**Hand-over note: hydraulic winch for recovery trucks**

I visited a body builder who fits out light recovery trucks. He wants a hydraulic winch to drag dead cars onto the bed. He and two sister firms would take 1,000 a year.

**What it must do**
- Pull 32 kN on the first layer of 9.5 mm wire rope, with 30 m of usable rope on the drum.
- Wind at 7 m/min or more on the first layer. The truck gives 55 L/min at up to 165 bar.
- Hold the car still when the driver lets go of the lever. The truck's valve then blocks both oil lines. The winch never lifts.
- Let the driver free the drum with one gloved hand, with no more than 80 N. It must stay free when he lets go.
- Let him walk the rope out with no more than 80 N, without the drum running on and tangling it.
- Last 2,000 full-load pulls.

**Where it goes**
- The drum lies across the truck, between two bed rails 520 mm apart in the clear. On the rails he welds level seats, 60 mm high, where the feet need them. Only the mounting feet and the driver's control may reach over the rails.
- Every truck differs, so he drills his own bolt holes. He wants at least 60 mm of foot on each rail.
- Nothing may stand more than 110 mm above the tops of the seats, or hang more than 180 mm below them.
- Two fitters lift it in: 55 kg at most, without rope.
- Salted roads and pressure washers. No water in the gears and no oil on the road.

**Money and shop**
- It must cost us no more than €900 to make.
- We are a machine shop with a jobbing foundry nearby. We can't grind threads, and our gear hobber feeds only along the blank's axis.

The designer's answer:

I add a good tenth to the 32 kN and design for 35.6 kN. The barrel is 88.9 mm, so the first layer pulls at (88.9 + 9.5)/2 = 49.2 mm and the drum needs 35.6 × 0.0492 = 1.75 kN m. A 120 mm barrel would be kinder to the rope, but would need 2.3 kN m, a third more from every gear tooth.

The barrel is 250 mm long between the flange roots, which gives 26 turns to a layer. Three layers hold only 29 m, so I need four, about 41 m if wound perfectly. The 184.2 mm flanges then stand one rope diameter above the top layer.

**Holding a car without a brake**

A planetary winch with its motor in line is efficient, but it runs backwards under load and needs a brake. It doesn't fit either: the drum over its flanges (278 mm), a clutch end (88 mm) and a motor (154 mm) already fill the 520 mm between the rails, before any gears.

A worm gear turns the corner, so the motor can lie along the truck. I take a single-start worm and a 34-tooth wheel. The lead of 12.62 mm on a 44 mm pitch diameter gives a lead angle of 5.2°, which friction holds at rest. A two-start worm would halve the ratio, but at 10° I wouldn't trust it to hold.

A 59 cm³ orbit motor turns at 55,000/59 = 932 rpm and the drum at 27 rpm, so the bare drum winds 8.5 m/min before leakage. With the gear about 46% efficient, I expect full pull at about 130 bar. Against a stuck car, the truck's 165 bar could then pull 35.6 × 165/130 = 45 kN and break a tooth or the rope. So a relief valve is bolted to the motor's ports and guards the winding-in side. It is set on test to open at 35.6 kN on the first layer, and adds about 0.4 kg and some cost. A held car can't open it: even with no friction in the gear, the car would put only 1,750/34 = 51 N m on the motor, or 55 bar.

The worm goes below the drum. Above it, the motor flange would stand 92 + 54 − 14 = 132 mm over the seats, against 110 allowed. Below, the worm also runs in the oil.

**Frame**

A welded or cast bed would need a jig and a large machining set-up. For €900 I use two lengths of stock 60 × 60 × 8 steel angle, 660 mm long, bolted to a housing at each end of the drum. Their top legs rest on the seats, 70 mm on each rail, and the body builder drills them where he likes. The vertical legs hang 52 mm below the tops of the seats and clear the rails by 8 mm. With the rope at one end, each angle carries at most 17 kN sideways, 89 mm from the rail bolt. That is 1.5 kN m on a section modulus of 6.9 cm³, or 220 MPa in S355.

The two housings hold over 2 L of metal. Iron would add about 9 kg and break the mass limit, so they are A356 aluminium, as are the gear cover and motor adapter. At 1,000 a year sand patterns pay and die-casting tools don't. The foundry delivers these castings aged to T6, with draft and with stock on the machined faces. The drum is ductile iron, cast round a core.

**The gear and its thrust**

The wheel's pitch radius is 68.3 mm, so its teeth see 1,750/0.0683 = 25.6 kN, and the worm sees the same as end thrust. Ball bearings of 25 × 52 mm wouldn't bear that, so the worm runs in two tapered roller bearings. Each pushes on a cap or the motor adapter, held by four M6 screws drawn up to 13 kN each, 52 kN in all. Shims behind one bearing set the end play.

The worm is case-hardened 16MnCr5. We can't grind its thread, so the hardened flanks are polished. The wheel is cast in aluminium bronze CC333G, as phosphor bronze would be too weak for its teeth. Its teeth wrap round the worm. Our hobber can't feed radially, so they are milled in a dividing head, which I put at nearly three and a half hours. Winding pushes the wheel across its 0.5 mm of end play, so the teeth are cut 0.6 mm off the hub's middle and sit centred on the worm under load.

Four keys join the wheel to the 40 mm shaft. Each carries 1,750/(4 × 0.0225) = 19 kN, about 150 MPa on the bronze over the straight 26 mm of the key. Two keys would double that.

**Letting the drum go**

The shaft runs freely through the drum. At its far end a clutch with two jaws slides on two keys and drives two jaws on the drum. A friction clutch would need far more force than a hand gives. The jaws are 70° wide, which leaves a 40° window to drop into, and are undercut by 8° so that load draws them together.

Through a yoke, a spring round the shifter rod pushes the clutch in. It gives 0.786 N/mm × 19.7 mm = 15.5 N engaged and 27 N at the full 14.5 mm of stroke. The driver pulls the handle, gives it a quarter turn and lets go. A screw point in a J-shaped track on the rod then holds the clutch 12 mm out, 2 mm clear of the 10 mm jaws.

Two sprung discs of phenolic laminate rub on the drum's flange. Each spring presses with 58 N, 62 mm from the axis. At a friction of 0.35 that is 2.5 N m, and about 3 N m with the thrust washers.

**Keeping oil in and salt out**

The gear case has a lip seal on each shaft, gaskets, a relief vent, and level and drain plugs. Both outer shaft ends sit in blind bores, so they need no seals. A weep hole in the adapter shows a leaking motor seal. The shifter rod is stainless steel. One nipple greases it and the shaft bushing beside it. Motor, relief valve, bearings, seals, keys, plugs and screws are bought.

**Putting it together**

1. Press in the bushings. Press the wheel up to the shaft's collar, pass the shaft through the gear housing, then fit its seal and the cover.
2. Screw the worm in through the wheel's teeth. Press on its bearings while both ends of the bore are open, then fit shims, cap, adapter, coupling and motor.
3. Add the drag discs, drum, keys and clutch, then the yoke with its rod and spring. Slide the clutch housing over shaft and rod, and pin on the handle.
4. Bolt on the angles, then the relief valve, which would keep a socket off their front screws. Fill with oil and test.

**Check against the brief**

- **32 kN pull: to be tested, at the wheel and from rest.** Shaft, keys and jaws carry 35.6 kN without yielding: about 450 MPa at the clutch's key seats and 240 on its keys, against 650, and 170 on the iron jaws, against 320. The wheel's teeth see an estimated 117 MPa of root shear and 800 MPa on the flanks, more than phosphor bronze should bear. The aluminium bronze is stronger, but its teeth must prove themselves on test. A restart in mid-pull has to be tried too: friction is higher from rest, and the relief valve leaves only a tenth over the 32 kN. If it stalls, the valve must be set higher and the teeth proved at that.
- **30 m of rope: met.** Five turns must stay on the drum. With a tenth lost to loose winding, about 36 m remains.
- **7 m/min: met**, about 8 on the first layer, the slowest.
- **Holding: to be tested.** Friction above 0.086 holds at rest, but a shaken load can creep, so the blocked valve is essential. It only slows a creep, as orbit motors leak inside: if the car moves on test, a brake must be added.
- **Handle, 80 N: to be tested.** It takes 15.5 to 27 N plus a little friction with the jaws slack. It takes more while the drag discs keep the jaws pressed together, until the winch is backed off a little. The spring then gives 23 N where the jaws part and the drag adds 49 N, 72 N in all. A spring twice as strong would make that 95 N. The 49 N is my guess, and a sixth more would use up the margin, so the pull must be measured. Whether so weak a spring still seats a wet clutch, and keeps it in on rough roads, has to be tested too. No winch goes out until the clutch has passed.
- **Staying free: not shown.** The 2 mm between the jaws may shrink to about 0.4 mm with all the play one way, before any tolerance on lengths. Those must be added up, and the rod's short slot made shorter if they use up the gap.
- **Walking the rope out: to be tested.** 3 N m is about 61 N on the first layer, and less on a fuller drum. Whether it stops a full drum from running on has to be worked out; more drag would stiffen the handle.
- **2,000 pulls: to be tested.** I estimate at least 6,600 before the shaft tires at the clutch's key seats. The wheel comes first: its wear, and the life of the worm's bearings, are still to be worked out.
- **Between the rails: met**, 472 mm in 520. Turned upright, the handle passes 65 mm above the rail.
- **Feet: met**, 70 mm on each rail, for 60.
- **Height: met**, 94 mm of 110 above the seats at the vent and 160 mm of 180 below at the motor flange.
- **Mass: met**, about 50 kg of 55.
- **Salt and washing: not yet met.** The gears are sealed, but have yet to show that water stays out and oil in. The clutch housing is open to the drum across a 2 mm gap, so the clutch gets wet. Its blackened steel and the bare shaft, keys and spring will rust, so they need plating, or the gap a seal.
- **€900: not costed.** Stock angles, sand castings, a catalogue motor and one bushing used in four places serve it. Milling the wheels, nearly 3,500 hours a year, doesn't. Hours and bought parts must be added up before release, and bought-in wheels priced.

design.py (build123d, millimetres) builds the pieces and their assembly, and ends with product, the parts list, where each made piece names the folder of its shop programs. Its other words: bodies: what moves as one, the first standing still; joins: how the copies of a body hold; joints: a tree, each at 0 in the pose drawn; after: joints that move first; holds_by: the pair that keeps a setting, or hand, or load; stops: copies that meet at the end of a range; couples: gears, screws, belts and cables; springs: their two ends; order: each copy with the way it comes from, and how far; show: about six seconds of the product at work; stands: false if it is held, hung or bolted down; mounted: what a wall, door or bench holds; carries: the load of its use; yearly: how many are made in a year; spec: the ratings, loads, sizes and flows of such a product. Part 1 of 2:

FILE: design.py
"""Hydraulic worm-gear winch, 35.6 kN on the first layer of 9.5 mm rope."""
from functools import cache
from math import acos, asin, atan, cos, degrees, hypot, pi, radians, sin, sqrt, tan

from build123d import *


DRAFT, CAST_R = 1.2, 3
GASKET_T = 0.5
PAD_Y = 94.5  # the faces that the angles bolt to
HOUSING_R = 92.5
DRUM_GAP = 2

# Drum
BARREL_D, FLANGE_D, DRUM_W = 88.9, 184.2, 258
FLANGE_T, FLANGE_TAPER, ROOT_R = 10, 4, 4
DRUM_END = DRUM_W / 2 + FLANGE_T
DRUM_CORE_D, RECESS_D = 43, 68  # the core is packed with grease for the two bushings, which turn only in free spooling
ANCHOR_Z, ANCHOR_LEAN = -DRUM_W / 2 + 21, 10
ROPE_HOLE_D = 10.5
ROPE_OFFSET, ROPE_SLANT, ROPE_PAST = 31, 8, 8
ANCHOR_SCREW_L, ANCHOR_THREAD = 10, 15

# Shaft, bushings and keys
SHAFT_D, RUN_FIT, PRESS_FIT = 40, 0.1, 0.08
BUSH_D, BUSH_L, LONG_BUSH_L, BUSH_FLANGE_D, BUSH_FLANGE_T = 48, 24, 28, 56, 3
BUSH_BORE = SHAFT_D + 0.1  # pressing in closes it by 0.04 in aluminium and 0.07 in iron
LUBE_W, LUBE_DEPTH = 3, 1  # grooves for grease and oil
WASHER_BORE, DRUM_WASHER_D, DRUM_WASHER_T, WHEEL_WASHER_T = 40.5, 58, 3, 2
WHEEL_PLAY, DRUM_PLAY, SEAT_L = 0.5, 1, BUSH_L - BUSH_FLANGE_T + 1
KEY_W, WHEEL_KEY_L, CLUTCH_KEY_L, KEYWAY_TOP = 10, 36, 50, 25.2
KEYWAY_W = KEY_W + 0.1  # D10 in both hubs
COLLAR_D, COLLAR_T = 44, 3  # the wheel is pressed up to it
BOSS_D, NOSE_D, RIB_T = 64, 62, 8
CENTRE_R, CENTRE_L = 2.3, 4  # 60 degree centre holes

# Worm gear, 34:1, single start, right hand
CENTRES, MODULE, TEETH, PRESSURE_ANGLE, BACKLASH = 92, 4, 34, 20, 0.4
WORM_PITCH_D, WORM_D, WORM_L, TIP_ROOM = 44, 51.5, 60, 1
WORM_ROOT_D = WORM_PITCH_D - 2.5 * MODULE
LEAD = 12.62  # its angle of 5.2 degrees locks at rest; there is no brake, so the vehicle's valve must block the ports when centred
WHEEL_PITCH_R = TEETH * LEAD / (2 * pi)
WHEEL_D, THROAT_R, GAP_R = 150, WORM_ROOT_D / 2 + TIP_ROOM, WORM_D / 2 + TIP_ROOM  # the teeth curve round the worm
# Winding in thrusts the wheel across its play to the cover's bushing, and tilts it a little: the teeth are set to lie centred on the worm there
THROAT_AT = -WHEEL_PLAY - 0.1
RIM_W, RIM_BORE, WEB_T, HUB_D, HUB_W = 32, 108, 20, 70, 40
BEARING_BORE, BEARING_D, BEARING_T, CUP_W, CONE_W = 25, 52, 19.25, 15, 18  # 32205 B: tapered rollers, for 26 kN of thrust
BEARING_END = 56
CUP_AT, CONE_AT = BEARING_END - CUP_W, BEARING_END - BEARING_T
BEARING_SEAT, JOURNAL_D, INPUT_D = 52.01, 25.02, 24.96  # H7, so that the cups follow the shims; n5; a slip fit in the coupling
SHIM_BORE, SHIM_T, END_PLAY = 42, 1, 0.05  # DIN 988; the pack is picked from 0.3 to 1.5, in steps of 0.1, to leave 0.02 to 0.12 of play
SHOULDER_D, INPUT_END = 32, 97
INPUT_KEY_W, INPUT_KEY_H, INPUT_KEY_L, INPUT_SEAT = 8, 7, 25, 4  # DIN 6885
INPUT_KEY_AT = INPUT_END - 2 - INPUT_KEY_L / 2

# Gear housing and cover; z = 0 is the plane of the worm's axis
CASE_HALF = 40
CASE_WALL, CHAMBER_R, LIP_L, WORM_ROOM_D = 9, 78, 20, 56
WORM_X = DRUM_END + DRUM_GAP + CASE_HALF
WHEEL_KEY_X = WORM_X - COLLAR_T / 2
SUMP_W, SUMP_DROP = 130, 120
CASE_PAD_TOP, PAD_DROP = 10, 42
TUBE_D, TUBE_END, TUBE_PCD = 78, 76, 65
REGISTER_D, REGISTER_L, LEAD_IN_D, LEAD_IN_L = 152, 5, 52.5, 5
INNER_BOSS = HUB_W / 2 + WHEEL_WASHER_T + BUSH_FLANGE_T
SEAL_W, SHAFT_SEAL_D, WORM_SEAL_D = 7, 52, 35  # DIN 3760
SEAL_SEAT, SEAL_LEAD_IN = SEAL_W + 1, 0.6
NOSE = INNER_BOSS + LONG_BUSH_L - BUSH_FLANGE_T + 1 + SEAL_SEAT
RECESS_FLOOR = WORM_X - NOSE - DRUM_WASHER_T - DRUM_PLAY - BUSH_FLANGE_T
COVER_T, COVER_R, COVER_PCD = 10, 92, 166
COVER_BOSS = CASE_HALF + GASKET_T - HUB_W / 2 - WHEEL_PLAY - BUSH_FLANGE_T
COVER_SCREWS = [(COVER_PCD / 2 * sin(radians(a)), COVER_PCD / 2 * cos(radians(a))) for a in range(-135, 136, 45)]
COVER_SCREWS += [(x, 9 - SUMP_DROP) for x in (13 - SUMP_W / 2, 0, SUMP_W / 2 - 13)]
TUBE_SCREWS = [(TUBE_PCD / 2 * cos(radians(a)), TUBE_PCD / 2 * sin(radians(a))) for a in range(45, 360, 90)]
PLUG_D, PLUG_L, LEVEL_DROP, VENT_SEAT, SPOT_D = 16, 8, 54, 90, 26  # M16 x 1.5, for taper threads with sealant
DRAIN_AT, DRAIN_SEAT = 30, CENTRES + TUBE_D / 2 - 1
DRAG_AT = [(-44, 44), (44, -44)]
DRAG_D, DISC_D, DRAG_L, DRAG_FACE, DRAG_BORE, DRAG_POCKET = 25, 24.6, 12, 4, 18, 16
DRAG_SPRING = dict(wire=1.6, outer=16, active_coils=3, free_length=22, fitted_length=DRAG_POCKET + DRUM_GAP - DRAG_FACE)
CAP_T, SPIGOT_L = 10, TUBE_END + GASKET_T - BEARING_END
CAP_SPIGOT_L, M6_WASHER_T = SPIGOT_L - SHIM_T - END_PLAY, 1.6
COVER_GASKET_BORE, CAP_GASKET_BORE = REGISTER_D + 0.5, BEARING_D + 0.3
RELIEF_D, RELIEF_L = 44, 2  # the spigots bear on the outer rings only

# Motor and adapter: SAE A two-bolt flange
MOTOR_FACE, PILOT_D, PILOT_L, MOTOR_BOLTS = 146, 82.55, 6, 106.4
OVAL_R, OVAL_W, OVAL_END = 54, 128, 30
MOTOR_FLANGE_T, MOTOR_D, MOTOR_L, MOTOR_CAP_D, MOTOR_RING = 13, 84, 149, 100, 11
PORT_PAD, PORT_AT, PORT_TOP, PORT_PITCH, PORT_D = (50, 38), 35, 44, 26, 16.66
VALVE_BLOCK, VALVE_SINK = (60, 42, 40), 8  # the screws' heads are sunk, clear of the hose fittings
VALVE_GRID = (PORT_PAD[0] - 9, PORT_PAD[1] - 9, 2, 2)
MOTOR_SHAFT_L, MOTOR_JOURNAL, MOTOR_KEY_AT = 44, 24, 29.5  # the shaft of an H-pattern motor, from its mounting face
ADAPTER_L = MOTOR_FACE - TUBE_END - GASKET_T
ADAPTER_FLANGE_T, NECK_L, BELL_AT, BELL_D = 15, 14, 32, 92
POCKET_D, POCKET_FLOOR, TUNNEL_D, TUNNEL_FLOOR, WEEP_AT = 79, 35, 44, -8, 39
COUPLING_D, COUPLING_L, COUPLING_AT, PIN_D = 40, 63, 69.5, 4
COUPLING_KEYWAY, COUPLING_KEYWAY_W = 15.8, INPUT_KEY_W + 0.1  # DIN 6885, a sliding fit on both keys

# Clutch
CLUTCH_D, CLUTCH_L, JAW_BORE, JAW_H = 88, 43, 60, 10
JAW_ANGLE, JAW_RAKE, JAW_PLAY = 70, 8, 2.8  # raked back, the jaws draw themselves in under load; they part with JAW_PLAY degrees between them
JAW_UNDERCUT = JAW_H / 2 * tan(radians(JAW_RAKE))
GROOVE_D, GROOVE_AT, GROOVE_W = 68, 15.5, 6.4
YOKE_T, YOKE_R, YOKE_ARCH, FINGER_W, YOKE_LUG_R = 6, 58, 46, 16, 14
YOKE_HUB_D, YOKE_HUB_L, YOKE_HUB_BORE, YOKE_HUB_SEAT, YOKE_HUB_FIT = 20, 11, 10, 14, 0.04
STROKE, LOCKED = 14.5, 12
CLUTCH_X = -DRUM_END  # the jaws bottom on the drum, so their draw never reaches the yoke
YOKE_X = CLUTCH_X - GROOVE_AT - (GROOVE_W - YOKE_T) / 2
CLUTCH_KEY_X = -DRUM_END - BUSH_FLANGE_T - DRUM_WASHER_T - CLUTCH_KEY_L / 2

# Clutch housing; z = 0 is its open face
SHELL_X, SHELL_L = -DRUM_END - DRUM_GAP, 86
SHELL_PAD_TOP, STEP_TOP, STEP_L, BLOCK_W, BLOCK_TOP, BLOCK_L = 39, 60, 28, 140, 84, 60
ROOM_R, ROOM_W, ROOM_L, SHELL_BOSS, ROD_BOSS, ROD_BOSS_W = 81, 138, 77, 59.5, 50, 28
ROD_D, ROD_FIT, ROD_RISE, ROD_JOURNAL_D = 14, 0.1, 60, YOKE_HUB_BORE - 0.06
CLIP_BORE, CLIP_D, CLIP_T = 8, 16, 1  # DIN 6799
YOKE_PLAY = 0.3  # at the rod's shoulder, as the spring keeps the hub against the clip
CLIP_AT, ROD_SHOULDER = -YOKE_HUB_L - CLIP_T, YOKE_T + YOKE_PLAY
ROD_TIP, CLIP_GROOVE = CLIP_AT - 2, CLIP_T + 0.1
DOG_D, DOG_TIP, GUIDE_SCREW_L = 4, 4.8, 16
TRACK_W, TRACK_FLOOR, CROSSING_FLOOR = 4.2, 4.5, 4
GUIDE_AT, NIPPLE_AT, TOP_SEAT, TOP_SPOT_D = 57, 74, 89, 15
GREASE_RIB_T, BUSH_FEED = 18, SHELL_BOSS - NIPPLE_AT  # the nipple feeds the rod, and through it the shaft's bushing
RUBBER_PLUG_D, RUBBER_PLUG_L = 8, 7
SIGHT_D, SIGHT_L, SIGHT_RISE, SIGHT_AT = 16, 34, 40, 14
SHIFT_SPRING = dict(wire=1.25, outer=18.5, active_coils=6, free_length=50, fitted_length=YOKE_X - YOKE_T - SHELL_X + ROD_BOSS)
GRIP_R, GRIP_D, GRIP_ANGLE, GRIP_CENTRE = 40, 16, 55, 4
HANDLE_HUB_D, HANDLE_BORE_L, HANDLE_PIN = 22, 24, 12
HANDLE_GAP = 2  # clutched in, the handle stands off the housing, so the rod follows the shaft's end play and the play of the frame screws
ROD_TO_HANDLE = YOKE_X - SHELL_X + SHELL_L + HANDLE_GAP
ROD_L = ROD_TO_HANDLE + HANDLE_BORE_L - 2
TRACK_AT = YOKE_X - SHELL_X + GUIDE_AT - STROKE - DOG_D / 2
TRACK_SLOTS = ((90, STROKE + HANDLE_GAP + DOG_D + 0.5), (0, STROKE - LOCKED + DOG_D))  # angle and length
ROD_HOLES = (ROD_TO_HANDLE + HANDLE_PIN, YOKE_X - SHELL_X + NIPPLE_AT - 2)  # for the handle's pin and for the grease
SHAFT_ENDS = (SHELL_X - SHELL_BOSS + BUSH_FLANGE_T - BUSH_L, WORM_X + HUB_W / 2 + BUSH_L)

# Frame
ANGLE_L, ANGLE_LEG, ANGLE_T, ANGLE_TOP = 660, 60, 8, 22  # sharp in its root
BOLT_DROP, BOLT_PITCH = 20, 50
BOLT_X = (WORM_X - BOLT_PITCH / 2, WORM_X + BOLT_PITCH / 2)
LOCK_T, MOTOR_LOCK_T = 2.2, 2.5  # DIN 127 B and DIN 7980
AXIS_Z = CENTRES + OVAL_R

UP = (Align.CENTER, Align.CENTER, Align.MIN)
DOWN = (Align.CENTER, Align.CENTER, Align.MAX)
M6_CLEAR, M10_CLEAR, GASKET_HOLE, REAM_STOCK = 6.6, 11, 6.5, 0.25
# Blind tapped holes: thread, its depth, core drill, its depth
M6_HOLE, M6_SHORT_HOLE = (6, 15, 5, 18), (6, 12, 5, 14)
M10_HOLE, M10_SHORT_HOLE, NIPPLE_HOLE = (10, 19.5, 8.5, 22), (10, 14.2, 8.5, 16.5), (10, 8, 9, TOP_SEAT - BUSH_D / 2 + 1)


def turned(points, mode=Mode.ADD):
    """Revolves (radius, z) points about Z in the open part."""
    with BuildSketch(Plane.XZ, mode=Mode.PRIVATE) as section:
        Polygon(*points, align=None)
    return revolve(Plane.XZ * section.sketch_local, Axis.Z, mode=mode)


def drilled(d, depth, flat=False):
    """The room that a drill leaves below z = 0."""
    with BuildPart() as hole:
        turned([(0, 0), (d / 2, 0), (d / 2, -depth), (0, -depth - (0 if flat else 0.3 * d))])
    return hole.part


def stepped(d, depth, core, core_depth):
    """A tapped or reamed blind hole, with what is left of the drilled one under it."""
    return drilled(d, depth, flat=True) + drilled(core, core_depth)


def facing(origin, normal):
    """A place on a face, z pointing out of it."""
    return Plane(origin, z_dir=normal).location


def key_seat(length, width, depth):
    """A round-ended bar along Z that rises from x = 0."""
    with BuildPart() as seat:
        with BuildSketch(Plane.YZ):
            SlotOverall(length, width, rotation=90)
        extrude(amount=depth)
    return seat.part


def flared(width, height):
    """Half the section of a cast boss or rib: drafted, with a fillet at its root, z = 0."""
    top, root = width / 2, width / 2 + height * tan(radians(2))
    with BuildSketch() as section:
        Polygon((0, -1), (root + 4, -1), (root + 4, 0), (root, 0), (top, height), (0, height), align=None)
        fillet(section.vertices().sort_by_distance((root, 0))[0], CAST_R)
    return Plane.XZ * section.sketch


def cast_boss(d, height):
    with BuildPart() as boss:
        revolve(flared(d, height), Axis.Z)
    return boss.part


def cast_rib(width, height, start, end):
    """A rib along Y."""
    with BuildPart() as rib:
        extrude(Pos(0, start) * flared(width, height), end - start, dir=(0, 1, 0))
        mirror(about=Plane.YZ)
    return rib.part


def case_outline(radius):
    with BuildSketch() as outline:
        Circle(radius)
        Rectangle(SUMP_W, SUMP_DROP, align=(Align.CENTER, Align.MAX))
        fillet(outline.vertices().group_by(Axis.Y)[0], 9)
        fillet(outline.vertices().filter_by_position(Axis.Y, -80, -60), 12)
    return outline.sketch


@cache
def gear_case_outside(stock=0):
    half = CASE_HALF + stock
    with BuildPart() as case:
        with BuildSketch():
            Circle(HOUSING_R)
        extrude(amount=-CASE_HALF, taper=DRAFT)
        fillet(case.edges().sort_by(Axis.Z)[0], 2)
        extrude(case_outline(HOUSING_R), half, taper=DRAFT)
        with BuildSketch() as pads:
            with Locations((0, (CASE_PAD_TOP - PAD_DROP) / 2)):
                Rectangle(2 * (PAD_Y + 1 + stock), CASE_PAD_TOP + PAD_DROP)
        extrude(pads.sketch, half, taper=DRAFT)
        extrude(pads.sketch, -CASE_HALF, taper=DRAFT)
        with Locations((0, -CENTRES)):
            Cylinder(TUBE_D / 2, 2 * (TUBE_END + stock), rotation=(0, 90, 0))
        with Locations(facing((0, 0, -CASE_HALF), (0, 0, -1))):
            add(cast_boss(NOSE_D, NOSE - CASE_HALF + stock))
    return case.part


@cache
def gear_case_room(stock=0):
    """Wheel chamber and worm tunnel, as the core leaves them."""
    floor, lip = CASE_WALL - CASE_HALF, CASE_HALF - LIP_L
    mouth, low = REGISTER_D / 2 - stock, -RIM_W / 2 - 2 - floor
    with BuildPart() as room:
        turned([(0, floor), (CHAMBER_R - 1, floor), (CHAMBER_R, lip), (mouth, lip + CHAMBER_R - mouth), (mouth, CASE_HALF + stock), (0, CASE_HALF + stock)])
        fillet(room.edges().group_by(Axis.Z)[0], 4)
        with Locations((0, 0, floor)):
            add(cast_boss(BOSS_D, stock - INNER_BOSS - floor), mode=Mode.SUBTRACT)
            with Locations(*DRAG_AT):
                add(cast_boss(DRAG_D + 12, low), mode=Mode.SUBTRACT)
            with Locations((-CHAMBER_R, -BOLT_DROP), (CHAMBER_R, -BOLT_DROP)):
                add(cast_boss(24, low), mode=Mode.SUBTRACT)
            with PolarLocations(0, 2):
                add(cast_rib(RIB_T, 5, BOSS_D / 2 - 4, HOUSING_R), mode=Mode.SUBTRACT)
        with BuildPart() as tunnel:
            with Locations((0, -CENTRES)):
                Cylinder(WORM_ROOM_D / 2, 2 * CUP_AT - 4, rotation=(0, 90, 0))
            fillet(tunnel.edges().filter_by(GeomType.CIRCLE), CAST_R)
        with Locations((0, -CENTRES)):
            Cylinder(BEARING_SEAT / 2 - stock, 2 * (TUBE_END + stock), rotation=(0, 90, 0))
    return room.part


def make_gear_housing():
    with BuildPart() as housing:
        add(gear_case_outside())
        add(gear_case_room(), mode=Mode.SUBTRACT)
        Box(2 * PAD_Y, 400, 200, mode=Mode.INTERSECT)
        Cylinder(BUSH_D / 2, 2 * NOSE, mode=Mode.SUBTRACT)
        with Locations((0, 0, -NOSE)):
            Cylinder(SHAFT_SEAL_D / 2, SEAL_SEAT, align=UP, mode=Mode.SUBTRACT)
            Cone(SHAFT_SEAL_D / 2 + SEAL_LEAD_IN, SHAFT_SEAL_D / 2, SEAL_LEAD_IN / tan(radians(30)), align=UP, mode=Mode.SUBTRACT)
        with Locations(*[(x, y, -CASE_HALF) for x, y in DRAG_AT]):
            Cylinder(DRAG_D / 2, DRAG_POCKET, align=UP, mode=Mode.SUBTRACT)
        with Locations(*[(x, y, CASE_HALF) for x, y in COVER_SCREWS]):
            add(stepped(*M6_SHORT_HOLE), mode=Mode.SUBTRACT)
        for side in (-1, 1):
            with Locations(facing((side * TUBE_END, -CENTRES, 0), (side, 0, 0))):
                Cylinder(TUBE_D / 2 + 1, PAD_Y - TUBE_END, align=UP, mode=Mode.SUBTRACT)
                Cylinder(LEAD_IN_D / 2, LEAD_IN_L, align=DOWN, mode=Mode.SUBTRACT)
            with Locations(*[facing((side * TUBE_END, y - CENTRES, z), (side, 0, 0)) for y, z in TUBE_SCREWS]):
                add(stepped(*M6_HOLE), mode=Mode.SUBTRACT)
            for x, hole in zip(BOLT_X, (M10_HOLE, M10_SHORT_HOLE)):
                with Locations(facing((side * PAD_Y, -BOLT_DROP, x - WORM_X), (side, 0, 0))):
                    add(stepped(*hole), mode=Mode.SUBTRACT)
        with Locations(facing((0, VENT_SEAT, 0), (0, 1, 0))):
            Cylinder(SPOT_D / 2, 5, align=UP, mode=Mode.SUBTRACT)
            Cylinder(PLUG_D / 2, 18, align=DOWN, mode=Mode.SUBTRACT)
        with Locations(facing((DRAIN_AT, -CENTRES - TUBE_D / 2, 0), (0, -1, 0))):
            Cylinder(PLUG_D / 2, 18, align=DOWN, mode=Mode.SUBTRACT)
    return housing.part


@cache
def cover_casting(stock=0):
    """z = 0 is the gasket face; register, boss and ribs point to -z."""
    with BuildPart() as cover:
        with BuildSketch(Plane.XY.offset(-stock)):
            add(case_outline(COVER_R))
        extrude(amount=COVER_T + 2 * stock, taper=DRAFT)
        ring = (REGISTER_D - RUN_FIT) / 2 + stock
        with BuildPart() as register:
            turned([(0, 0), (ring + stock / 8, 0), (ring, -REGISTER_L), (69.5, -REGISTER_L), (67, -2), (0, -2)])
            fillet(register.edges().filter_by(GeomType.CIRCLE).sort_by(SortBy.RADIUS)[0], CAST_R)
        with BuildPart():  # ribs
            with Locations(facing((0, 0, -2), (0, 0, -1))), PolarLocations(0, 4, 45):
                add(cast_rib(RIB_T, COVER_BOSS, BOSS_D / 2 - 4, 72))
            turned([(0, 0), (72, 0), (72, -3), (BOSS_D / 2 + 5, 3 - COVER_BOSS), (0, 3 - COVER_BOSS)], Mode.INTERSECT)
        with Locations(facing((0, 0, -2), (0, 0, -1))):
            add(cast_boss(BOSS_D, COVER_BOSS + stock - 2))
    return cover.part


def make_cover():
    with BuildPart() as cover:
        add(cover_casting())
        with Locations((0, 0, -COVER_BOSS)):
            Cylinder(BUSH_D / 2, SEAT_L, align=UP, mode=Mode.SUBTRACT)
        with Locations(*COVER_SCREWS):
            Hole(M6_CLEAR / 2)
        with Locations((0, -LEVEL_DROP)):
            Hole(PLUG_D / 2)
    return cover.part


def make_cover_gasket():
    with BuildPart() as gasket:
        with BuildSketch():
            add(case_outline(COVER_R))
            Circle(COVER_GASKET_BORE / 2, mode=Mode.SUBTRACT)
            with Locations(*COVER_SCREWS):
                Circle(GASKET_HOLE / 2, mode=Mode.SUBTRACT)
        extrude(amount=GASKET_T)
    return gasket.part


def make_cap_gasket():
    with BuildPart() as gasket:
        with BuildSketch():
            Circle(TUBE_D / 2)
            Circle(CAP_GASKET_BORE / 2, mode=Mode.SUBTRACT)
            with Locations(*TUBE_SCREWS):
                Circle(GASKET_HOLE / 2, mode=Mode.SUBTRACT)
        extrude(amount=GASKET_T)
    return gasket.part

@cache
def clutch_shell(stock=0):
    pad_w = 2 * (PAD_Y + 2 + stock)
    with BuildPart() as shell:
        with BuildSketch():
            Circle(HOUSING_R)
        extrude(amount=SHELL_L, taper=DRAFT)
        fillet(shell.edges().sort_by(Axis.Z)[-1], CAST_R)
        for width, top, length in ((pad_w, SHELL_PAD_TOP, SHELL_L), (pad_w, STEP_TOP, STEP_L), (BLOCK_W, BLOCK_TOP, BLOCK_L)):
            with BuildPart() as block:
                with BuildSketch():
                    with Locations((0, (top - PAD_DROP) / 2)):
                        Rectangle(width, top + PAD_DROP)
                extrude(amount=length, taper=DRAFT)
                if length < SHELL_L:
                    fillet(block.edges().group_by(Axis.Z)[-1].sort_by(Axis.Y)[-1], 7)
    return shell.part


def room_outline():
    with BuildSketch() as mouth:
        Circle(ROOM_R)
        Rectangle(ROOM_W, 2 * HOUSING_R, mode=Mode.INTERSECT)
        fillet(mouth.vertices(), 20)
    return mouth.sketch

@cache
def clutch_room(stock=0):
    """The inside of the clutch housing, as the core leaves it."""
    with BuildPart() as room:
        extrude(room_outline(), ROOM_L, taper=2)
        fillet(room.faces().sort_by(Axis.Z)[-1].edges(), 5)
        with Locations(Pos(0, 0, ROOM_L) * Rot(0, 180, 0)):
            add(cast_boss(BOSS_D, ROOM_L - SHELL_BOSS + stock), mode=Mode.SUBTRACT)
            add(cast_rib(ROD_BOSS_W, ROOM_L - ROD_BOSS, ROD_RISE - ROD_BOSS_W / 2, HOUSING_R), mode=Mode.SUBTRACT)
            add(cast_rib(GREASE_RIB_T, 13, BOSS_D / 2 - 6, ROD_RISE), mode=Mode.SUBTRACT)
            with PolarLocations(0, 4):
                add(cast_rib(RIB_T, 12, BOSS_D / 2 - 4, HOUSING_R), mode=Mode.SUBTRACT)
    return room.part


def make_clutch_housing():
    with BuildPart() as housing:
        add(clutch_shell())
        add(clutch_room(), mode=Mode.SUBTRACT)
        Box(2 * PAD_Y, 400, 200, mode=Mode.INTERSECT)
        with Locations((0, 0, SHELL_BOSS)):
            Cylinder(BUSH_D / 2, SEAT_L, align=UP, mode=Mode.SUBTRACT)
        with Locations((0, ROD_RISE)):
            Hole(ROD_D / 2)
        with Locations(*[facing((side * PAD_Y, -BOLT_DROP, x + SHELL_X), (side, 0, 0)) for x in BOLT_X for side in (-1, 1)]):
            add(stepped(*M10_HOLE), mode=Mode.SUBTRACT)
        with Locations(facing((0, TOP_SEAT, GUIDE_AT), (0, 1, 0))):
            Cylinder(TOP_SPOT_D / 2, 5, align=UP, mode=Mode.SUBTRACT)
            add(drilled(RUBBER_PLUG_D, RUBBER_PLUG_L, flat=True) + drilled(6, TOP_SEAT - ROD_RISE, flat=True), mode=Mode.SUBTRACT)
        with Locations(facing((0, TOP_SEAT, NIPPLE_AT), (0, 1, 0))):
            Cylinder(TOP_SPOT_D / 2, 5, align=UP, mode=Mode.SUBTRACT)
            add(stepped(*NIPPLE_HOLE), mode=Mode.SUBTRACT)
        with Locations(facing((-PAD_Y, SIGHT_RISE, SIGHT_AT), (-1, 0, 0))):
            add(drilled(SIGHT_D, SIGHT_L), mode=Mode.SUBTRACT)
    return housing.part


def drum_rim():
    """The (radius, z) points of a flange's rim, from its outer face."""
    r, inner = FLANGE_D / 2, DRUM_W / 2
    return [(r - 1, DRUM_END), (r, DRUM_END - 1), (r, inner + 1), (r - 1, inner)]


def drum_body(rim, end):
    half = [(0, end), *rim, (BARREL_D / 2, DRUM_W / 2 - FLANGE_TAPER)]
    with BuildPart() as drum:
        turned([*half, *[(r, -z) for r, z in half[::-1]]])
        fillet(drum.edges().filter_by(GeomType.CIRCLE).filter_by(lambda e: abs(e.radius - BARREL_D / 2) < 0.01), ROOT_R)
    return drum.part


def jaws(root, gap):
    """Two opposed jaws that point to -z from root; seen from their tips, a gap's middle lies at the angle gap."""
    half = radians(180 - JAW_ANGLE) / 2
    apex = -JAW_UNDERCUT / sin(half)
    with BuildPart() as pair:
        add(ring(CLUTCH_D, JAW_BORE, JAW_H))
        for angle in (gap, gap + 180):
            with BuildSketch(Rot(0, 0, angle)):
                Polygon((apex, 0), *[(apex + JAW_BORE, side * JAW_BORE * tan(half)) for side in (-1, 1)], align=None)
            extrude(amount=JAW_H, taper=JAW_RAKE, mode=Mode.SUBTRACT)
    return Pos(0, 0, root) * Rot(180, 0, 0) * pair.part


DRUM_JAW_GAP, CLUTCH_JAW_GAP = 90, 90 + JAW_ANGLE + JAW_PLAY
ANCHOR = Rot(0, 0, -ANCHOR_LEAN) * facing((0, BARREL_D / 2, ANCHOR_Z), (0, 1, 0))
ROPE_HOLE = Rot(0, 0, -ANCHOR_LEAN - ROPE_SLANT) * facing((-BARREL_D / 2, ROPE_OFFSET, ANCHOR_Z), (-1, 0, 0))


def make_drum():
    with BuildPart() as drum:
        add(drum_body(drum_rim(), DRUM_END))
        turned([(0, -DRUM_END), (BUSH_D / 2, -DRUM_END), (BUSH_D / 2, SEAT_L - DRUM_END), (DRUM_CORE_D / 2, SEAT_L - DRUM_END),
                (DRUM_CORE_D / 2, RECESS_FLOOR - SEAT_L), (BUSH_D / 2, RECESS_FLOOR - SEAT_L), (BUSH_D / 2, RECESS_FLOOR),
                (RECESS_D / 2, RECESS_FLOOR), (RECESS_D / 2, DRUM_END), (0, DRUM_END)], Mode.SUBTRACT)
        add(jaws(-DRUM_END, DRUM_JAW_GAP))
        with Locations(ANCHOR):
            Cylinder(5, ANCHOR_THREAD, align=DOWN, mode=Mode.SUBTRACT)
        with Locations(ROPE_HOLE):
            Cylinder(ROPE_HOLE_D / 2, BARREL_D / 2 + ROPE_PAST, align=DOWN, mode=Mode.SUBTRACT)
    return drum.part


def make_drum_shaft():
    (a, b), r, seat = SHAFT_ENDS, (SHAFT_D - RUN_FIT) / 2, (SHAFT_D + PRESS_FIT) / 2
    left, right = WORM_X - HUB_W / 2, WORM_X + HUB_W / 2
    with BuildPart() as shaft:
        turned([(0, a + CENTRE_L), (CENTRE_R, a), (r - 1.5, a), (r, a + 1.5), (r, left), (seat, left), (seat, right - COLLAR_T),
                (COLLAR_D / 2, right - COLLAR_T), (COLLAR_D / 2, right), (r, right), (r, b - 1.5), (r - 1.5, b), (CENTRE_R, b), (0, b - CENTRE_L)])
        for at, length, count in ((WHEEL_KEY_X, WHEEL_KEY_L, 4), (CLUTCH_KEY_X, CLUTCH_KEY_L, 2)):
            with Locations((0, 0, at)), PolarLocations((SHAFT_D - KEY_W) / 2, count, 90):
                add(key_seat(length, KEY_W, KEY_W), mode=Mode.SUBTRACT)
    return shaft.part


def tooth_flank(z, side):
    """One flank of the wheel's gap at +y, from root to tip at z above the throat: the points where the worm's thread touches it as both turn."""
    screw, slope, points = LEAD / (2 * pi), tan(radians(PRESSURE_ANGLE)), []
    root = CENTRES - sqrt(GAP_R**2 - z**2)
    for k in range(6):
        y = root + (CENTRES - THROAT_R - root) * k / 5
        r = hypot(CENTRES - y, z)
        thread = side * (LEAD / 4 + BACKLASH / 2 + (WORM_PITCH_D / 2 - r) * slope) - screw * asin(z / r)
        x = (WHEEL_PITCH_R - y) / (side * slope * (CENTRES - y) / r - screw * z / r**2)
        points.append(Vector(x, y, z).rotate(Axis.Z, degrees((x - thread) / WHEEL_PITCH_R)))
    return points


def gap_section(z):
    """Both flanks and the round root between them."""
    down, up = Edge.make_spline(tooth_flank(z, -1)[::-1]), Edge.make_spline(tooth_flank(z, 1))
    reach = 0.55 * (up @ 0 - down @ 1).length
    return Wire([down, Edge.make_bezier(down @ 1, down @ 1 + down % 1 * reach, up @ 0 - up % 0 * reach, up @ 0), up])


@cache
def wheel_blank(stock=0):
    rim, hub, side, end = RIM_BORE / 2, HUB_D / 2, RIM_W / 2 + stock, HUB_W / 2 + stock
    half = [(0, end), (hub, end), (hub + 2, WEB_T / 2), (rim - 2, WEB_T / 2), (rim, side), (WHEEL_D / 2 + stock, side)]
    with BuildPart() as blank:
        turned([*half, (half[-1][0] + stock / 4, 0), *[(r, -z) for r, z in half[::-1]]])
        fillet(blank.edges().filter_by(GeomType.CIRCLE).filter_by(lambda e: abs(abs(e.center().Z) - WEB_T / 2) < 0.01), 3)
    return blank.part


def wheel_bore():
    """The (radius, z) points of the recess for the shaft's collar and of the bore."""
    recess, top = COLLAR_D / 2 + 0.5, HUB_W / 2
    return [(recess, top), (recess, top - COLLAR_T), (SHAFT_D / 2 + 0.5, top - COLLAR_T), (SHAFT_D / 2, top - COLLAR_T - 0.5)]


WHEEL_LEAD_IN = [(SHAFT_D / 2 + 0.5, -HUB_W / 2), (SHAFT_D / 2, 1.5 - HUB_W / 2)]


def make_worm_wheel():
    """Throated: its teeth wrap the worm and meet it along lines."""
    gap = Solid.make_loft([gap_section((RIM_W + 2) * k / 6).close() for k in range(-3, 4)])
    with BuildPart() as wheel:
        add(wheel_blank())
        with Locations((0, 0, THROAT_AT)):
            Torus(CENTRES, THROAT_R, mode=Mode.SUBTRACT)
            with PolarLocations(0, TEETH):
                add(gap, mode=Mode.SUBTRACT)
        turned([(0, HUB_W / 2), *wheel_bore(), *WHEEL_LEAD_IN[::-1], (0, -HUB_W / 2)], Mode.SUBTRACT)
        with PolarLocations(KEYWAY_TOP / 2, 4):
            Box(KEYWAY_TOP, KEYWAY_W, HUB_W, mode=Mode.SUBTRACT)
    return wheel.part


WORM_GAP = LEAD / 2 - (WORM_PITCH_D - WORM_ROOT_D) * tan(radians(PRESSURE_ANGLE))  # the groove's width at its root


def make_worm():
    # The hardened flanks are polished, in place of thread grinding
    seat, end = JOURNAL_D / 2, BEARING_END
    stub, neck, half = INPUT_D / 2, SHOULDER_D / 2, WORM_L / 2
    outside = [(seat, CONE_AT), (neck, CONE_AT), (neck, half), (WORM_D / 2 - 3, half), (WORM_D / 2, half - 3)]
    with BuildPart() as worm:
        turned([(0, CENTRE_L - end), (CENTRE_R, -end), (seat - 1, -end), (seat, 1 - end), *[(r, -z) for r, z in outside], *outside[::-1],
                (seat, end), (stub, end), (stub, INPUT_END - 1), (stub - 1, INPUT_END), (CENTRE_R, INPUT_END), (0, INPUT_END - CENTRE_L)])
        root, top = WORM_ROOT_D / 2, WORM_D / 2 + 0.5
        flare = WORM_GAP / 2 + (top - root) * tan(radians(PRESSURE_ANGLE))
        with BuildSketch(Plane.XZ):
            Polygon((root, -WORM_GAP / 2), (top, -flare), (top, flare), (root, WORM_GAP / 2), align=None)
        turn = sweep(path=Edge.make_helix(LEAD, LEAD, root), is_frenet=True, mode=Mode.PRIVATE)
        for k in range(-4, 4):
            add(Pos(0, 0, (k + 0.25) * LEAD) * turn, mode=Mode.SUBTRACT)
        with Locations(Rot(0, 0, 90) * Pos(BEARING_BORE / 2 - INPUT_SEAT, 0, INPUT_KEY_AT)):
            add(key_seat(INPUT_KEY_L, INPUT_KEY_W, INPUT_KEY_H), mode=Mode.SUBTRACT)
    return worm.part


def spigot(length):
    """The (radius, z) points of the spigot that locates a bearing's outer ring."""
    r = (BEARING_D - RUN_FIT) / 2
    return [(RELIEF_D / 2, RELIEF_L - length), (RELIEF_D / 2, -length), (r - 0.5, -length), (r, 0.5 - length), (r, 0)]


def make_bearing_cap():
    with BuildPart() as cap:
        turned([(0, RELIEF_L - CAP_SPIGOT_L), *spigot(CAP_SPIGOT_L), (TUBE_D / 2, 0), (TUBE_D / 2, CAP_T - 0.5), (TUBE_D / 2 - 0.5, CAP_T), (0, CAP_T)])
        with Locations(*TUBE_SCREWS):
            Hole(M6_CLEAR / 2)
    return cap.part


def oval():
    """The SAE A two-bolt flange."""
    x, y = OVAL_W / 2, OVAL_END / 2
    a = atan(y / x) + acos(OVAL_R / hypot(x, y))
    with BuildSketch() as flange:
        with BuildLine():
            top = CenterArc((0, 0), OVAL_R, degrees(a), 180 - 2 * degrees(a))
            Polyline((x, 0), (x, y), top @ 0)
            Polyline(top @ 1, (-x, y), (-x, 0))
            mirror(about=Plane.XZ)
        make_face()
    return flange.sketch


@cache
def adapter_casting(stock=0):
    """z = 0 is the gasket face; the motor lies toward +z."""
    back, face = ADAPTER_L - ADAPTER_FLANGE_T, ADAPTER_L + stock
    with BuildPart() as adapter:
        turned([(0, -stock), (TUBE_D / 2 - 0.3, -stock), (TUBE_D / 2 + 0.1, NECK_L), (BELL_D / 2 - 0.5, BELL_AT), (BELL_D / 2, back), (0, back)])
        with BuildSketch(Plane.XY.offset(face)):
            add(oval())
        extrude(amount=back - face, taper=DRAFT)
        fillet(adapter.edges().filter_by(GeomType.CIRCLE).filter_by(lambda e: abs(e.radius - BELL_D / 2) < 0.01), 1.2)
    return adapter.part


def adapter_bore():
    """The (radius, z) points of the adapter's inside, from the motor's face to the seal."""
    pilot, lip = ADAPTER_L - PILOT_L - 1, RELIEF_L - SPIGOT_L + SEAL_SEAT
    return [(PILOT_D / 2, ADAPTER_L), (PILOT_D / 2, pilot), (POCKET_D / 2, pilot), (POCKET_D / 2, POCKET_FLOOR),
            (TUNNEL_D / 2, POCKET_FLOOR), (TUNNEL_D / 2, TUNNEL_FLOOR), (14, TUNNEL_FLOOR),
            (14, lip), (WORM_SEAL_D / 2, lip), (WORM_SEAL_D / 2, lip - SEAL_W), (WORM_SEAL_D / 2 + SEAL_LEAD_IN, lip - SEAL_SEAT)]


def make_motor_adapter():
    with BuildPart() as adapter:
        add(adapter_casting())
        turned([(0, 0), (0, RELIEF_L - SPIGOT_L), *spigot(SPIGOT_L)])
        turned([(0, ADAPTER_L), *adapter_bore(), (0, RELIEF_L - SPIGOT_L)], Mode.SUBTRACT)
        with Locations(*[(x, y, POCKET_FLOOR) for x, y in TUBE_SCREWS]):
            Cylinder(M6_CLEAR / 2, POCKET_FLOOR, align=DOWN, mode=Mode.SUBTRACT)
        with Locations((0, 0, ADAPTER_L)), GridLocations(MOTOR_BOLTS, 0, 2, 1):
            Cylinder(6, ADAPTER_FLANGE_T + 3, align=DOWN, mode=Mode.SUBTRACT)
        with Locations(facing((0, -BELL_D / 2, WEEP_AT), (0, -1, 0))):
            add(drilled(3, 10), mode=Mode.SUBTRACT)
    return adapter.part


COUPLING_PIN = (INPUT_END + MOTOR_FACE - MOTOR_SHAFT_L) / 2 - COUPLING_AT


def make_coupling():
    r, bore = COUPLING_D / 2, BEARING_BORE / 2
    with BuildPart() as coupling:
        turned([(bore, 0), (r - 2, 0), (r, 6), (r, COUPLING_L - 1), (r - 1, COUPLING_L), (bore, COUPLING_L)])
        Box(COUPLING_KEYWAY_W, COUPLING_KEYWAY, COUPLING_L, align=(Align.CENTER, Align.MIN, Align.MIN), mode=Mode.SUBTRACT)
        with Locations(facing((0, 0, COUPLING_PIN), (1, 0, 0))):
            Hole(PIN_D / 2)
    return coupling.part


def make_jaw_clutch():
    """z = 0 is the tips of the jaws."""
    r, neck, bore = CLUTCH_D / 2, GROOVE_D / 2, SHAFT_D / 2
    with BuildPart() as clutch:
        turned([(bore, JAW_H), (r, JAW_H), (r, GROOVE_AT), (neck, GROOVE_AT), (neck, GROOVE_AT + GROOVE_W),
                (r, GROOVE_AT + GROOVE_W), (r, CLUTCH_L - 1), (r - 1, CLUTCH_L), (bore, CLUTCH_L)])
        add(jaws(JAW_H, CLUTCH_JAW_GAP))
        with Locations((0, 0, JAW_H)):
            Box(KEYWAY_W, 2 * KEYWAY_TOP, CLUTCH_L, align=UP, mode=Mode.SUBTRACT)
    return clutch.part


def yoke_outline():
    """Only the two fingers enter the clutch's groove, level with its axis, so they can't cock it."""
    with BuildSketch() as outline:
        Circle(YOKE_R)
        with Locations((0, ROD_RISE - YOKE_LUG_R)):
            SlotCenterToCenter(2 * YOKE_LUG_R, 2 * YOKE_LUG_R, rotation=90)
        Circle(YOKE_ARCH, mode=Mode.SUBTRACT)
        Rectangle(YOKE_R + YOKE_ARCH, FINGER_W)
        Rectangle(GROOVE_D + 1, FINGER_W, mode=Mode.SUBTRACT)
        with Locations((0, -FINGER_W / 2)):
            Rectangle(3 * YOKE_R, YOKE_R, align=(Align.CENTER, Align.MAX), mode=Mode.SUBTRACT)
        fillet(outline.vertices().filter_by(lambda v: v.Y < ROD_RISE - 1 and abs(v.X) < YOKE_R - 0.1), 3)
    return outline.sketch


def make_yoke():
    with BuildPart() as yoke:
        extrude(yoke_outline(), YOKE_T)
        with Locations((0, ROD_RISE)):
            Hole(YOKE_HUB_SEAT / 2)
    return yoke.part


def yoke_hub_outside():
    """The (radius, z) points from the end that is pressed into the yoke; the shoulder is z = 0."""
    r = (YOKE_HUB_SEAT + YOKE_HUB_FIT) / 2
    return [(r - 0.3, YOKE_T), (r, YOKE_T - 0.6), (r, 0), (YOKE_HUB_D / 2, 0)]


def make_yoke_hub():
    with BuildPart() as hub:
        turned([(YOKE_HUB_BORE / 2, YOKE_T), *yoke_hub_outside(), (YOKE_HUB_D / 2, -YOKE_HUB_L), (YOKE_HUB_BORE / 2, -YOKE_HUB_L)])
    return hub.part


def make_shifter_rod():
    """The yoke is captive between shoulder and clip. The guide screw's point runs in a J-shaped track:
    along the long slot, a quarter turn across, and into the short slot, which locks the clutch out."""
    r, journal = (ROD_D - ROD_FIT) / 2, ROD_JOURNAL_D / 2
    with BuildPart() as rod:
        turned([(0, ROD_TIP), (journal - 0.5, ROD_TIP), (journal, ROD_TIP + 0.5), (journal, ROD_SHOULDER), (r, ROD_SHOULDER), (r, ROD_L - 1),
                (r - 1, ROD_L), (CENTRE_R, ROD_L), (0, ROD_L - CENTRE_L)])
        add(Pos(0, 0, CLIP_AT) * ring(CLIP_D, CLIP_BORE, CLIP_GROOVE), mode=Mode.SUBTRACT)
        for angle, length in TRACK_SLOTS:
            with Locations(Rot(0, 0, angle) * Pos(TRACK_FLOOR, 0, TRACK_AT + length / 2)):
                add(key_seat(length, TRACK_W, r), mode=Mode.SUBTRACT)
        with Locations(Rot(0, 0, 45) * Pos(CROSSING_FLOOR, 0, TRACK_AT)):
            Box(r, ROD_D, TRACK_W, align=(Align.MIN, Align.CENTER, Align.MIN), mode=Mode.SUBTRACT)
        with Locations(*[facing((0, 0, z), (0, 1, 0)) for z in ROD_HOLES]):
            Hole(PIN_D / 2)
    return rod.part

@cache
def handle_casting(stock=0):
    with BuildPart() as handle:
        with BuildLine(Plane.XZ) as bow:
            CenterArc((0, GRIP_CENTRE), GRIP_R, 90 - GRIP_ANGLE, 2 * GRIP_ANGLE)
        path = bow.line.edge()
        with BuildSketch(Plane(path @ 0, z_dir=path % 0)):
            Circle(GRIP_D / 2)
        sweep(path=path)
        with Locations(Plane(path @ 0, z_dir=-(path % 0)), Plane(path @ 1, z_dir=path % 1)):
            Sphere(GRIP_D / 2, arc_size1=0, align=UP)
        hub = HANDLE_HUB_D / 2
        turned([(0, -stock), (hub, -stock), (hub, HANDLE_BORE_L), (GRIP_D / 2 - 2, GRIP_CENTRE + GRIP_R), (0, GRIP_CENTRE + GRIP_R)])
    return handle.part


def make_handle():
    with BuildPart() as handle:
        add(handle_casting())
        with Locations(facing((0, 0, 0), (0, 0, -1))):
            add(stepped(ROD_D, HANDLE_BORE_L - 0.5, ROD_D - REAM_STOCK, HANDLE_BORE_L), mode=Mode.SUBTRACT)
        with Locations(facing((0, 0, HANDLE_PIN), (0, 1, 0))):
            Hole(PIN_D / 2)
    return handle.part

def make_angle():
    """Along x; the heel is on the axis."""
    with BuildPart() as angle:
        with BuildSketch(Plane.YZ):
            Rectangle(ANGLE_LEG, ANGLE_T, align=Align.MIN)
            Rectangle(ANGLE_T, ANGLE_LEG, align=Align.MIN)
        extrude(amount=ANGLE_L / 2, both=True)
        with Locations(*[(side * x, ANGLE_TOP + BOLT_DROP) for x in BOLT_X for side in (-1, 1)]):
            Hole(M10_CLEAR / 2)
    return angle.part


def bushing_outside(length):
    """The (radius, z) points from the small end to the flange, whose underside is z = 0."""
    r, end = (BUSH_D + PRESS_FIT) / 2, BUSH_FLANGE_T - length
    return [(r - 0.5, end), (r, end + 1), (r, 0), (BUSH_FLANGE_D / 2, 0)]


def flanged_bushing(length):
    """Two grooves along the bore spread the grease or oil; they lie above and below, away from the rope's pull."""
    with BuildPart() as bush:
        turned([(BUSH_BORE / 2, BUSH_FLANGE_T - length), *bushing_outside(length), (BUSH_FLANGE_D / 2, BUSH_FLANGE_T), (BUSH_BORE / 2, BUSH_FLANGE_T)])
        Box(LUBE_W, SHAFT_D + 2 * LUBE_DEPTH, 2 * length, mode=Mode.SUBTRACT)
    return bush.part


def make_bushing():
    """A hole in each groove; in the clutch housing the upper one is pressed in under the grease passage."""
    with BuildPart() as bush:
        add(flanged_bushing(BUSH_L))
        with Locations(facing((0, 0, BUSH_FEED), (0, 1, 0))):
            Hole(LUBE_W / 2 - 0.25)
    return bush.part


def make_long_bushing():
    return flanged_bushing(LONG_BUSH_L)


def ring(outside, bore, length):
    with BuildPart() as part:
        Cylinder(outside / 2, length, align=UP)
        Hole(bore / 2)
    return part.part


def make_drum_washer():
    return ring(DRUM_WASHER_D, WASHER_BORE, DRUM_WASHER_T)


def make_wheel_washer():
    return ring(BUSH_FLANGE_D, WASHER_BORE, WHEEL_WASHER_T)


def make_drag_disc():
    with BuildPart() as disc:
        Cylinder(DISC_D / 2, DRAG_L, align=UP)
        with Locations((0, 0, DRAG_FACE)):
            Cylinder(DRAG_BORE / 2, DRAG_L, align=UP, mode=Mode.SUBTRACT)
    return disc.part


def make_drag_spring():
    return ring(DRAG_SPRING["outer"], DRAG_SPRING["outer"] - 2 * DRAG_SPRING["wire"], DRAG_SPRING["fitted_length"])


def make_shifter_spring():
    return ring(SHIFT_SPRING["outer"], SHIFT_SPRING["outer"] - 2 * SHIFT_SPRING["wire"], SHIFT_SPRING["fitted_length"])


# Bought parts

def make_motor():
    """z = 0 is the mounting face."""
    with BuildPart() as motor:
        extrude(oval(), MOTOR_FLANGE_T, dir=(0, 0, 1))
        Cylinder(PILOT_D / 2 - 0.025, PILOT_L, align=DOWN)
        Cylinder(MOTOR_D / 2, MOTOR_L - 1, align=UP)
        for k in range(3):  # wear plate, gear set and end cap
            with BuildPart() as plate:
                with Locations((0, 0, MOTOR_L - k * MOTOR_RING)):
                    Cylinder(MOTOR_CAP_D / 2, MOTOR_RING, align=DOWN)
                chamfer(plate.edges().filter_by(GeomType.CIRCLE), 0.6)
        with BuildSketch(Plane.XY.offset(MOTOR_L)):
            with PolarLocations(41, 8):
                RegularPolygon(5, 6, major_radius=False)
        extrude(amount=5)
        top = Plane((0, PORT_TOP, PORT_AT), x_dir=(1, 0, 0), z_dir=(0, 1, 0))
        with BuildSketch(top):
            RectangleRounded(*PORT_PAD, 2)
        extrude(amount=-20)
        with Locations(top):
            with GridLocations(PORT_PITCH, 0, 2, 1):
                Hole(PORT_D / 2, 18)  # G3/8 ports
            with GridLocations(*VALVE_GRID):
                Hole(3, 9)  # M6 for a valve block
        with GridLocations(MOTOR_BOLTS, 0, 2, 1):
            Hole(6.5, MOTOR_FLANGE_T)
        Hole(BEARING_BORE / 2, MOTOR_JOURNAL)
        with Locations((0, 0, PORT_AT)):  # the oil's way through valve and gear set
            Cylinder(PORT_TOP - 12, 12, mode=Mode.SUBTRACT)
    return motor.part


def make_relief_valve():
    """z = 0 is its face on the motor's ports; the cartridge is on the winding-in side, and its drillings are left out."""
    length, width, height = VALVE_BLOCK
    with BuildPart() as valve:
        Box(length, width, height, align=UP)
        with Locations(facing((-length / 2, 0, height / 2), (-1, 0, 0))):
            Cylinder(11, 12, align=UP)
            Cylinder(5, 25, align=UP)  # adjusting screw
        with GridLocations(PORT_PITCH, 0, 2, 1):
            Hole(PORT_D / 2)
        with Locations((0, 0, height)), GridLocations(*VALVE_GRID):
            Hole(M6_CLEAR / 2)
            Cylinder(5.5, VALVE_SINK, align=DOWN, mode=Mode.SUBTRACT)
    return valve.part


def make_motor_shaft():
    with BuildPart() as shaft:
        with Locations((0, 0, -MOTOR_SHAFT_L)):
            Cylinder(INPUT_D / 2, MOTOR_SHAFT_L + MOTOR_JOURNAL, align=UP)
        with Locations(Rot(0, 0, 90) * Pos(BEARING_BORE / 2 - INPUT_SEAT, 0, -MOTOR_KEY_AT)):
            add(key_seat(INPUT_KEY_L, INPUT_KEY_W, INPUT_KEY_H))
    return shaft.part


def bearing_track(z):
    """The radius at which the rollers meet the cup, z from the cone's back face."""
    return 19 + (BEARING_T - z) * tan(radians(20))


def make_bearing_cup():
    front = BEARING_T - CUP_W
    with BuildPart() as cup:
        turned([(bearing_track(front), front), (BEARING_D / 2, front), (BEARING_D / 2, BEARING_T), (bearing_track(BEARING_T), BEARING_T)])
    return cup.part


def make_bearing_cone():
    """With its rollers and cage as one solid."""
    bore, front = BEARING_BORE / 2, BEARING_T - CUP_W
    with BuildPart() as cone:
        turned([(bore, 0), (20, 0), *[(bearing_track(z) - 0.03, z) for z in (front, CONE_W)], (bore, CONE_W)])
    return cone.part


def make_seal(bore, outside):
    """A radial lip seal, open toward +z."""
    r, rim = bore / 2, outside / 2
    with BuildPart() as seal:
        turned([(r + 1, 0), (rim, 0), (rim, SEAL_W), (rim - 1.5, SEAL_W), (rim - 1.5, 2), (r + 2.2, 2), (r + 2.2, 6), (r + 0.5, 6), (r - 0.15, 5), (r - 0.15, 4.5), (r + 1, 2)])
    return seal.part


def make_hex_screw(d, length, flats, head):
    with BuildPart() as screw:
        with BuildSketch():
            RegularPolygon(flats / 2, 6, major_radius=False)
        extrude(amount=head)
        turned([(0, 0), (flats, 0), (flats, head - 0.3 * flats), (flats / 2 - 0.2, head), (0, head)], Mode.INTERSECT)
        Cylinder(d / 2, length, align=DOWN)
    return screw.part


def socket(flats, depth):
    with BuildPart() as recess:
        with BuildSketch():
            RegularPolygon(flats / 2, 6, major_radius=False)
        extrude(amount=-depth)
    return recess.part


def make_socket_screw(d, length, head, flats):
    with BuildPart() as screw:
        Cylinder(head / 2, d, align=UP)
        Cylinder(d / 2, length, align=DOWN)
        add(Pos(0, 0, d) * socket(flats, 0.55 * d), mode=Mode.SUBTRACT)
    return screw.part


def make_set_screw(d, length, flats, dog=0):
    with BuildPart() as screw:
        Cylinder(d / 2, length - dog, align=DOWN)
        if dog:
            Cylinder(DOG_D / 2, length, align=DOWN)
        add(socket(flats, 4), mode=Mode.SUBTRACT)
    return screw.part


def make_fitting(d, length, flats, head, top=(), bore=0):
    """A screwed fitting with a hexagon."""
    with BuildPart() as fitting:
        add(make_hex_screw(d, length, flats, head))
        if top:
            turned([(0, head), *[(r, head + z) for r, z in top], (0, head + top[-1][1])])
        if bore:
            Hole(bore / 2)
    return fitting.part


def make_push_plug(d, length, head_d, head):
    """For a hole of diameter d, which squeezes its two barbs."""
    with BuildPart() as plug:
        Cylinder(head_d / 2, head, align=UP)
        fillet(plug.edges().sort_by(Axis.Z)[-1], 1)
        Cylinder(d / 2, length, align=DOWN)
        with Locations((0, 0, -length), (0, 0, -length / 2)):
            Cone(d / 2, d / 2 + 0.5, 2, align=UP)
    return plug.part


def make_clip():
    with BuildPart() as clip:
        add(ring(CLIP_D, CLIP_BORE, CLIP_T))
        Box(CLIP_D, CLIP_BORE - 1, CLIP_T, align=(Align.MIN, Align.CENTER, Align.MIN), mode=Mode.SUBTRACT)
    return clip.part


def make_pin(length):
    return Pos(0, 0, -length / 2) * ring(PIN_D, PIN_D / 2, length)


def on_drum_axis(x, way=1):
    """A place on the drum's axis, z along it and y up."""
    return Plane((x, 0, AXIS_Z), x_dir=(0, way, 0), z_dir=(way, 0, 0)).location


def on_worm_axis(out, way=1):
    """A place on the worm's axis, z toward the motor (or away from it) and y up."""
    return Plane((WORM_X, -way * out, AXIS_Z - CENTRES), x_dir=(way, 0, 0), z_dir=(0, -way, 0)).location


if __name__ == "__main__":
    drum_at, case_at, shell_at = on_drum_axis(0), on_drum_axis(WORM_X), on_drum_axis(SHELL_X, -1)
    cover_at = on_drum_axis(WORM_X + CASE_HALF + GASKET_T)
    rod_at = on_drum_axis(YOKE_X, -1) * Pos(0, ROD_RISE)
    handle_at = rod_at * Pos(0, 0, ROD_TO_HANDLE)
    adapter_at, cap_at, motor_at = on_worm_axis(TUBE_END + GASKET_T), on_worm_axis(TUBE_END + GASKET_T, -1), on_worm_axis(MOTOR_FACE)
    valve_at = Pos(WORM_X, -MOTOR_FACE - PORT_AT, AXIS_Z - CENTRES + PORT_TOP)
    vent_at = case_at * facing((0, VENT_SEAT, 0), (0, 1, 0))
    bolts = lambda xs: [facing((x, side * (PAD_Y + ANGLE_T), AXIS_Z - BOLT_DROP), (0, side, 0)) for side in (-1, 1) for x in xs]
    long_bolts, short_bolts = bolts((-BOLT_X[1], -BOLT_X[0], BOLT_X[0])), bolts(BOLT_X[1:])
    motor_bolts = [motor_at * Pos(side * MOTOR_BOLTS / 2, 0, MOTOR_FLANGE_T) for side in (-1, 1)]
    cap_bolts = [cap_at * Pos(x, y, CAP_T) for x, y in TUBE_SCREWS]
    adapter_bolts = [adapter_at * Pos(x, y, POCKET_FLOOR) for x, y in TUBE_SCREWS]
    key_at = lambda x, count: [on_drum_axis(x) * place for place in PolarLocations((SHAFT_D - KEY_W) / 2, count, 90)]
    angle, bushing, drum_washer, cap_gasket = make_angle(), make_bushing(), make_drum_washer(), make_cap_gasket()
    m6, pipe_plug = make_hex_screw(6, 20, 10, 4), make_set_screw(PLUG_D, PLUG_L, 8)

    assembly = Compound(children=[
        case_at * make_gear_housing(),  # Gear housing-1
        cover_at * make_cover(),  # Cover-1
        on_drum_axis(WORM_X + CASE_HALF) * make_cover_gasket(),  # Cover gasket-1
        shell_at * make_clutch_housing(),  # Clutch housing-1
        *[Plane((0, side * PAD_Y, AXIS_Z + ANGLE_TOP), x_dir=(side, 0, 0), z_dir=(0, side, 0)) * angle for side in (-1, 1)],  # Angle
        drum_at * make_drum(),  # Drum-1
        drum_at * make_drum_shaft(),  # Drum shaft-1
        case_at * make_worm_wheel(),  # Worm wheel-1
        on_worm_axis(0) * make_worm(),  # Worm-1
        cap_at * make_bearing_cap(),  # Bearing cap-1
        adapter_at * make_motor_adapter(),  # Motor adapter-1
        *[on_worm_axis(TUBE_END, way) * cap_gasket for way in (1, -1)],  # Cap gasket
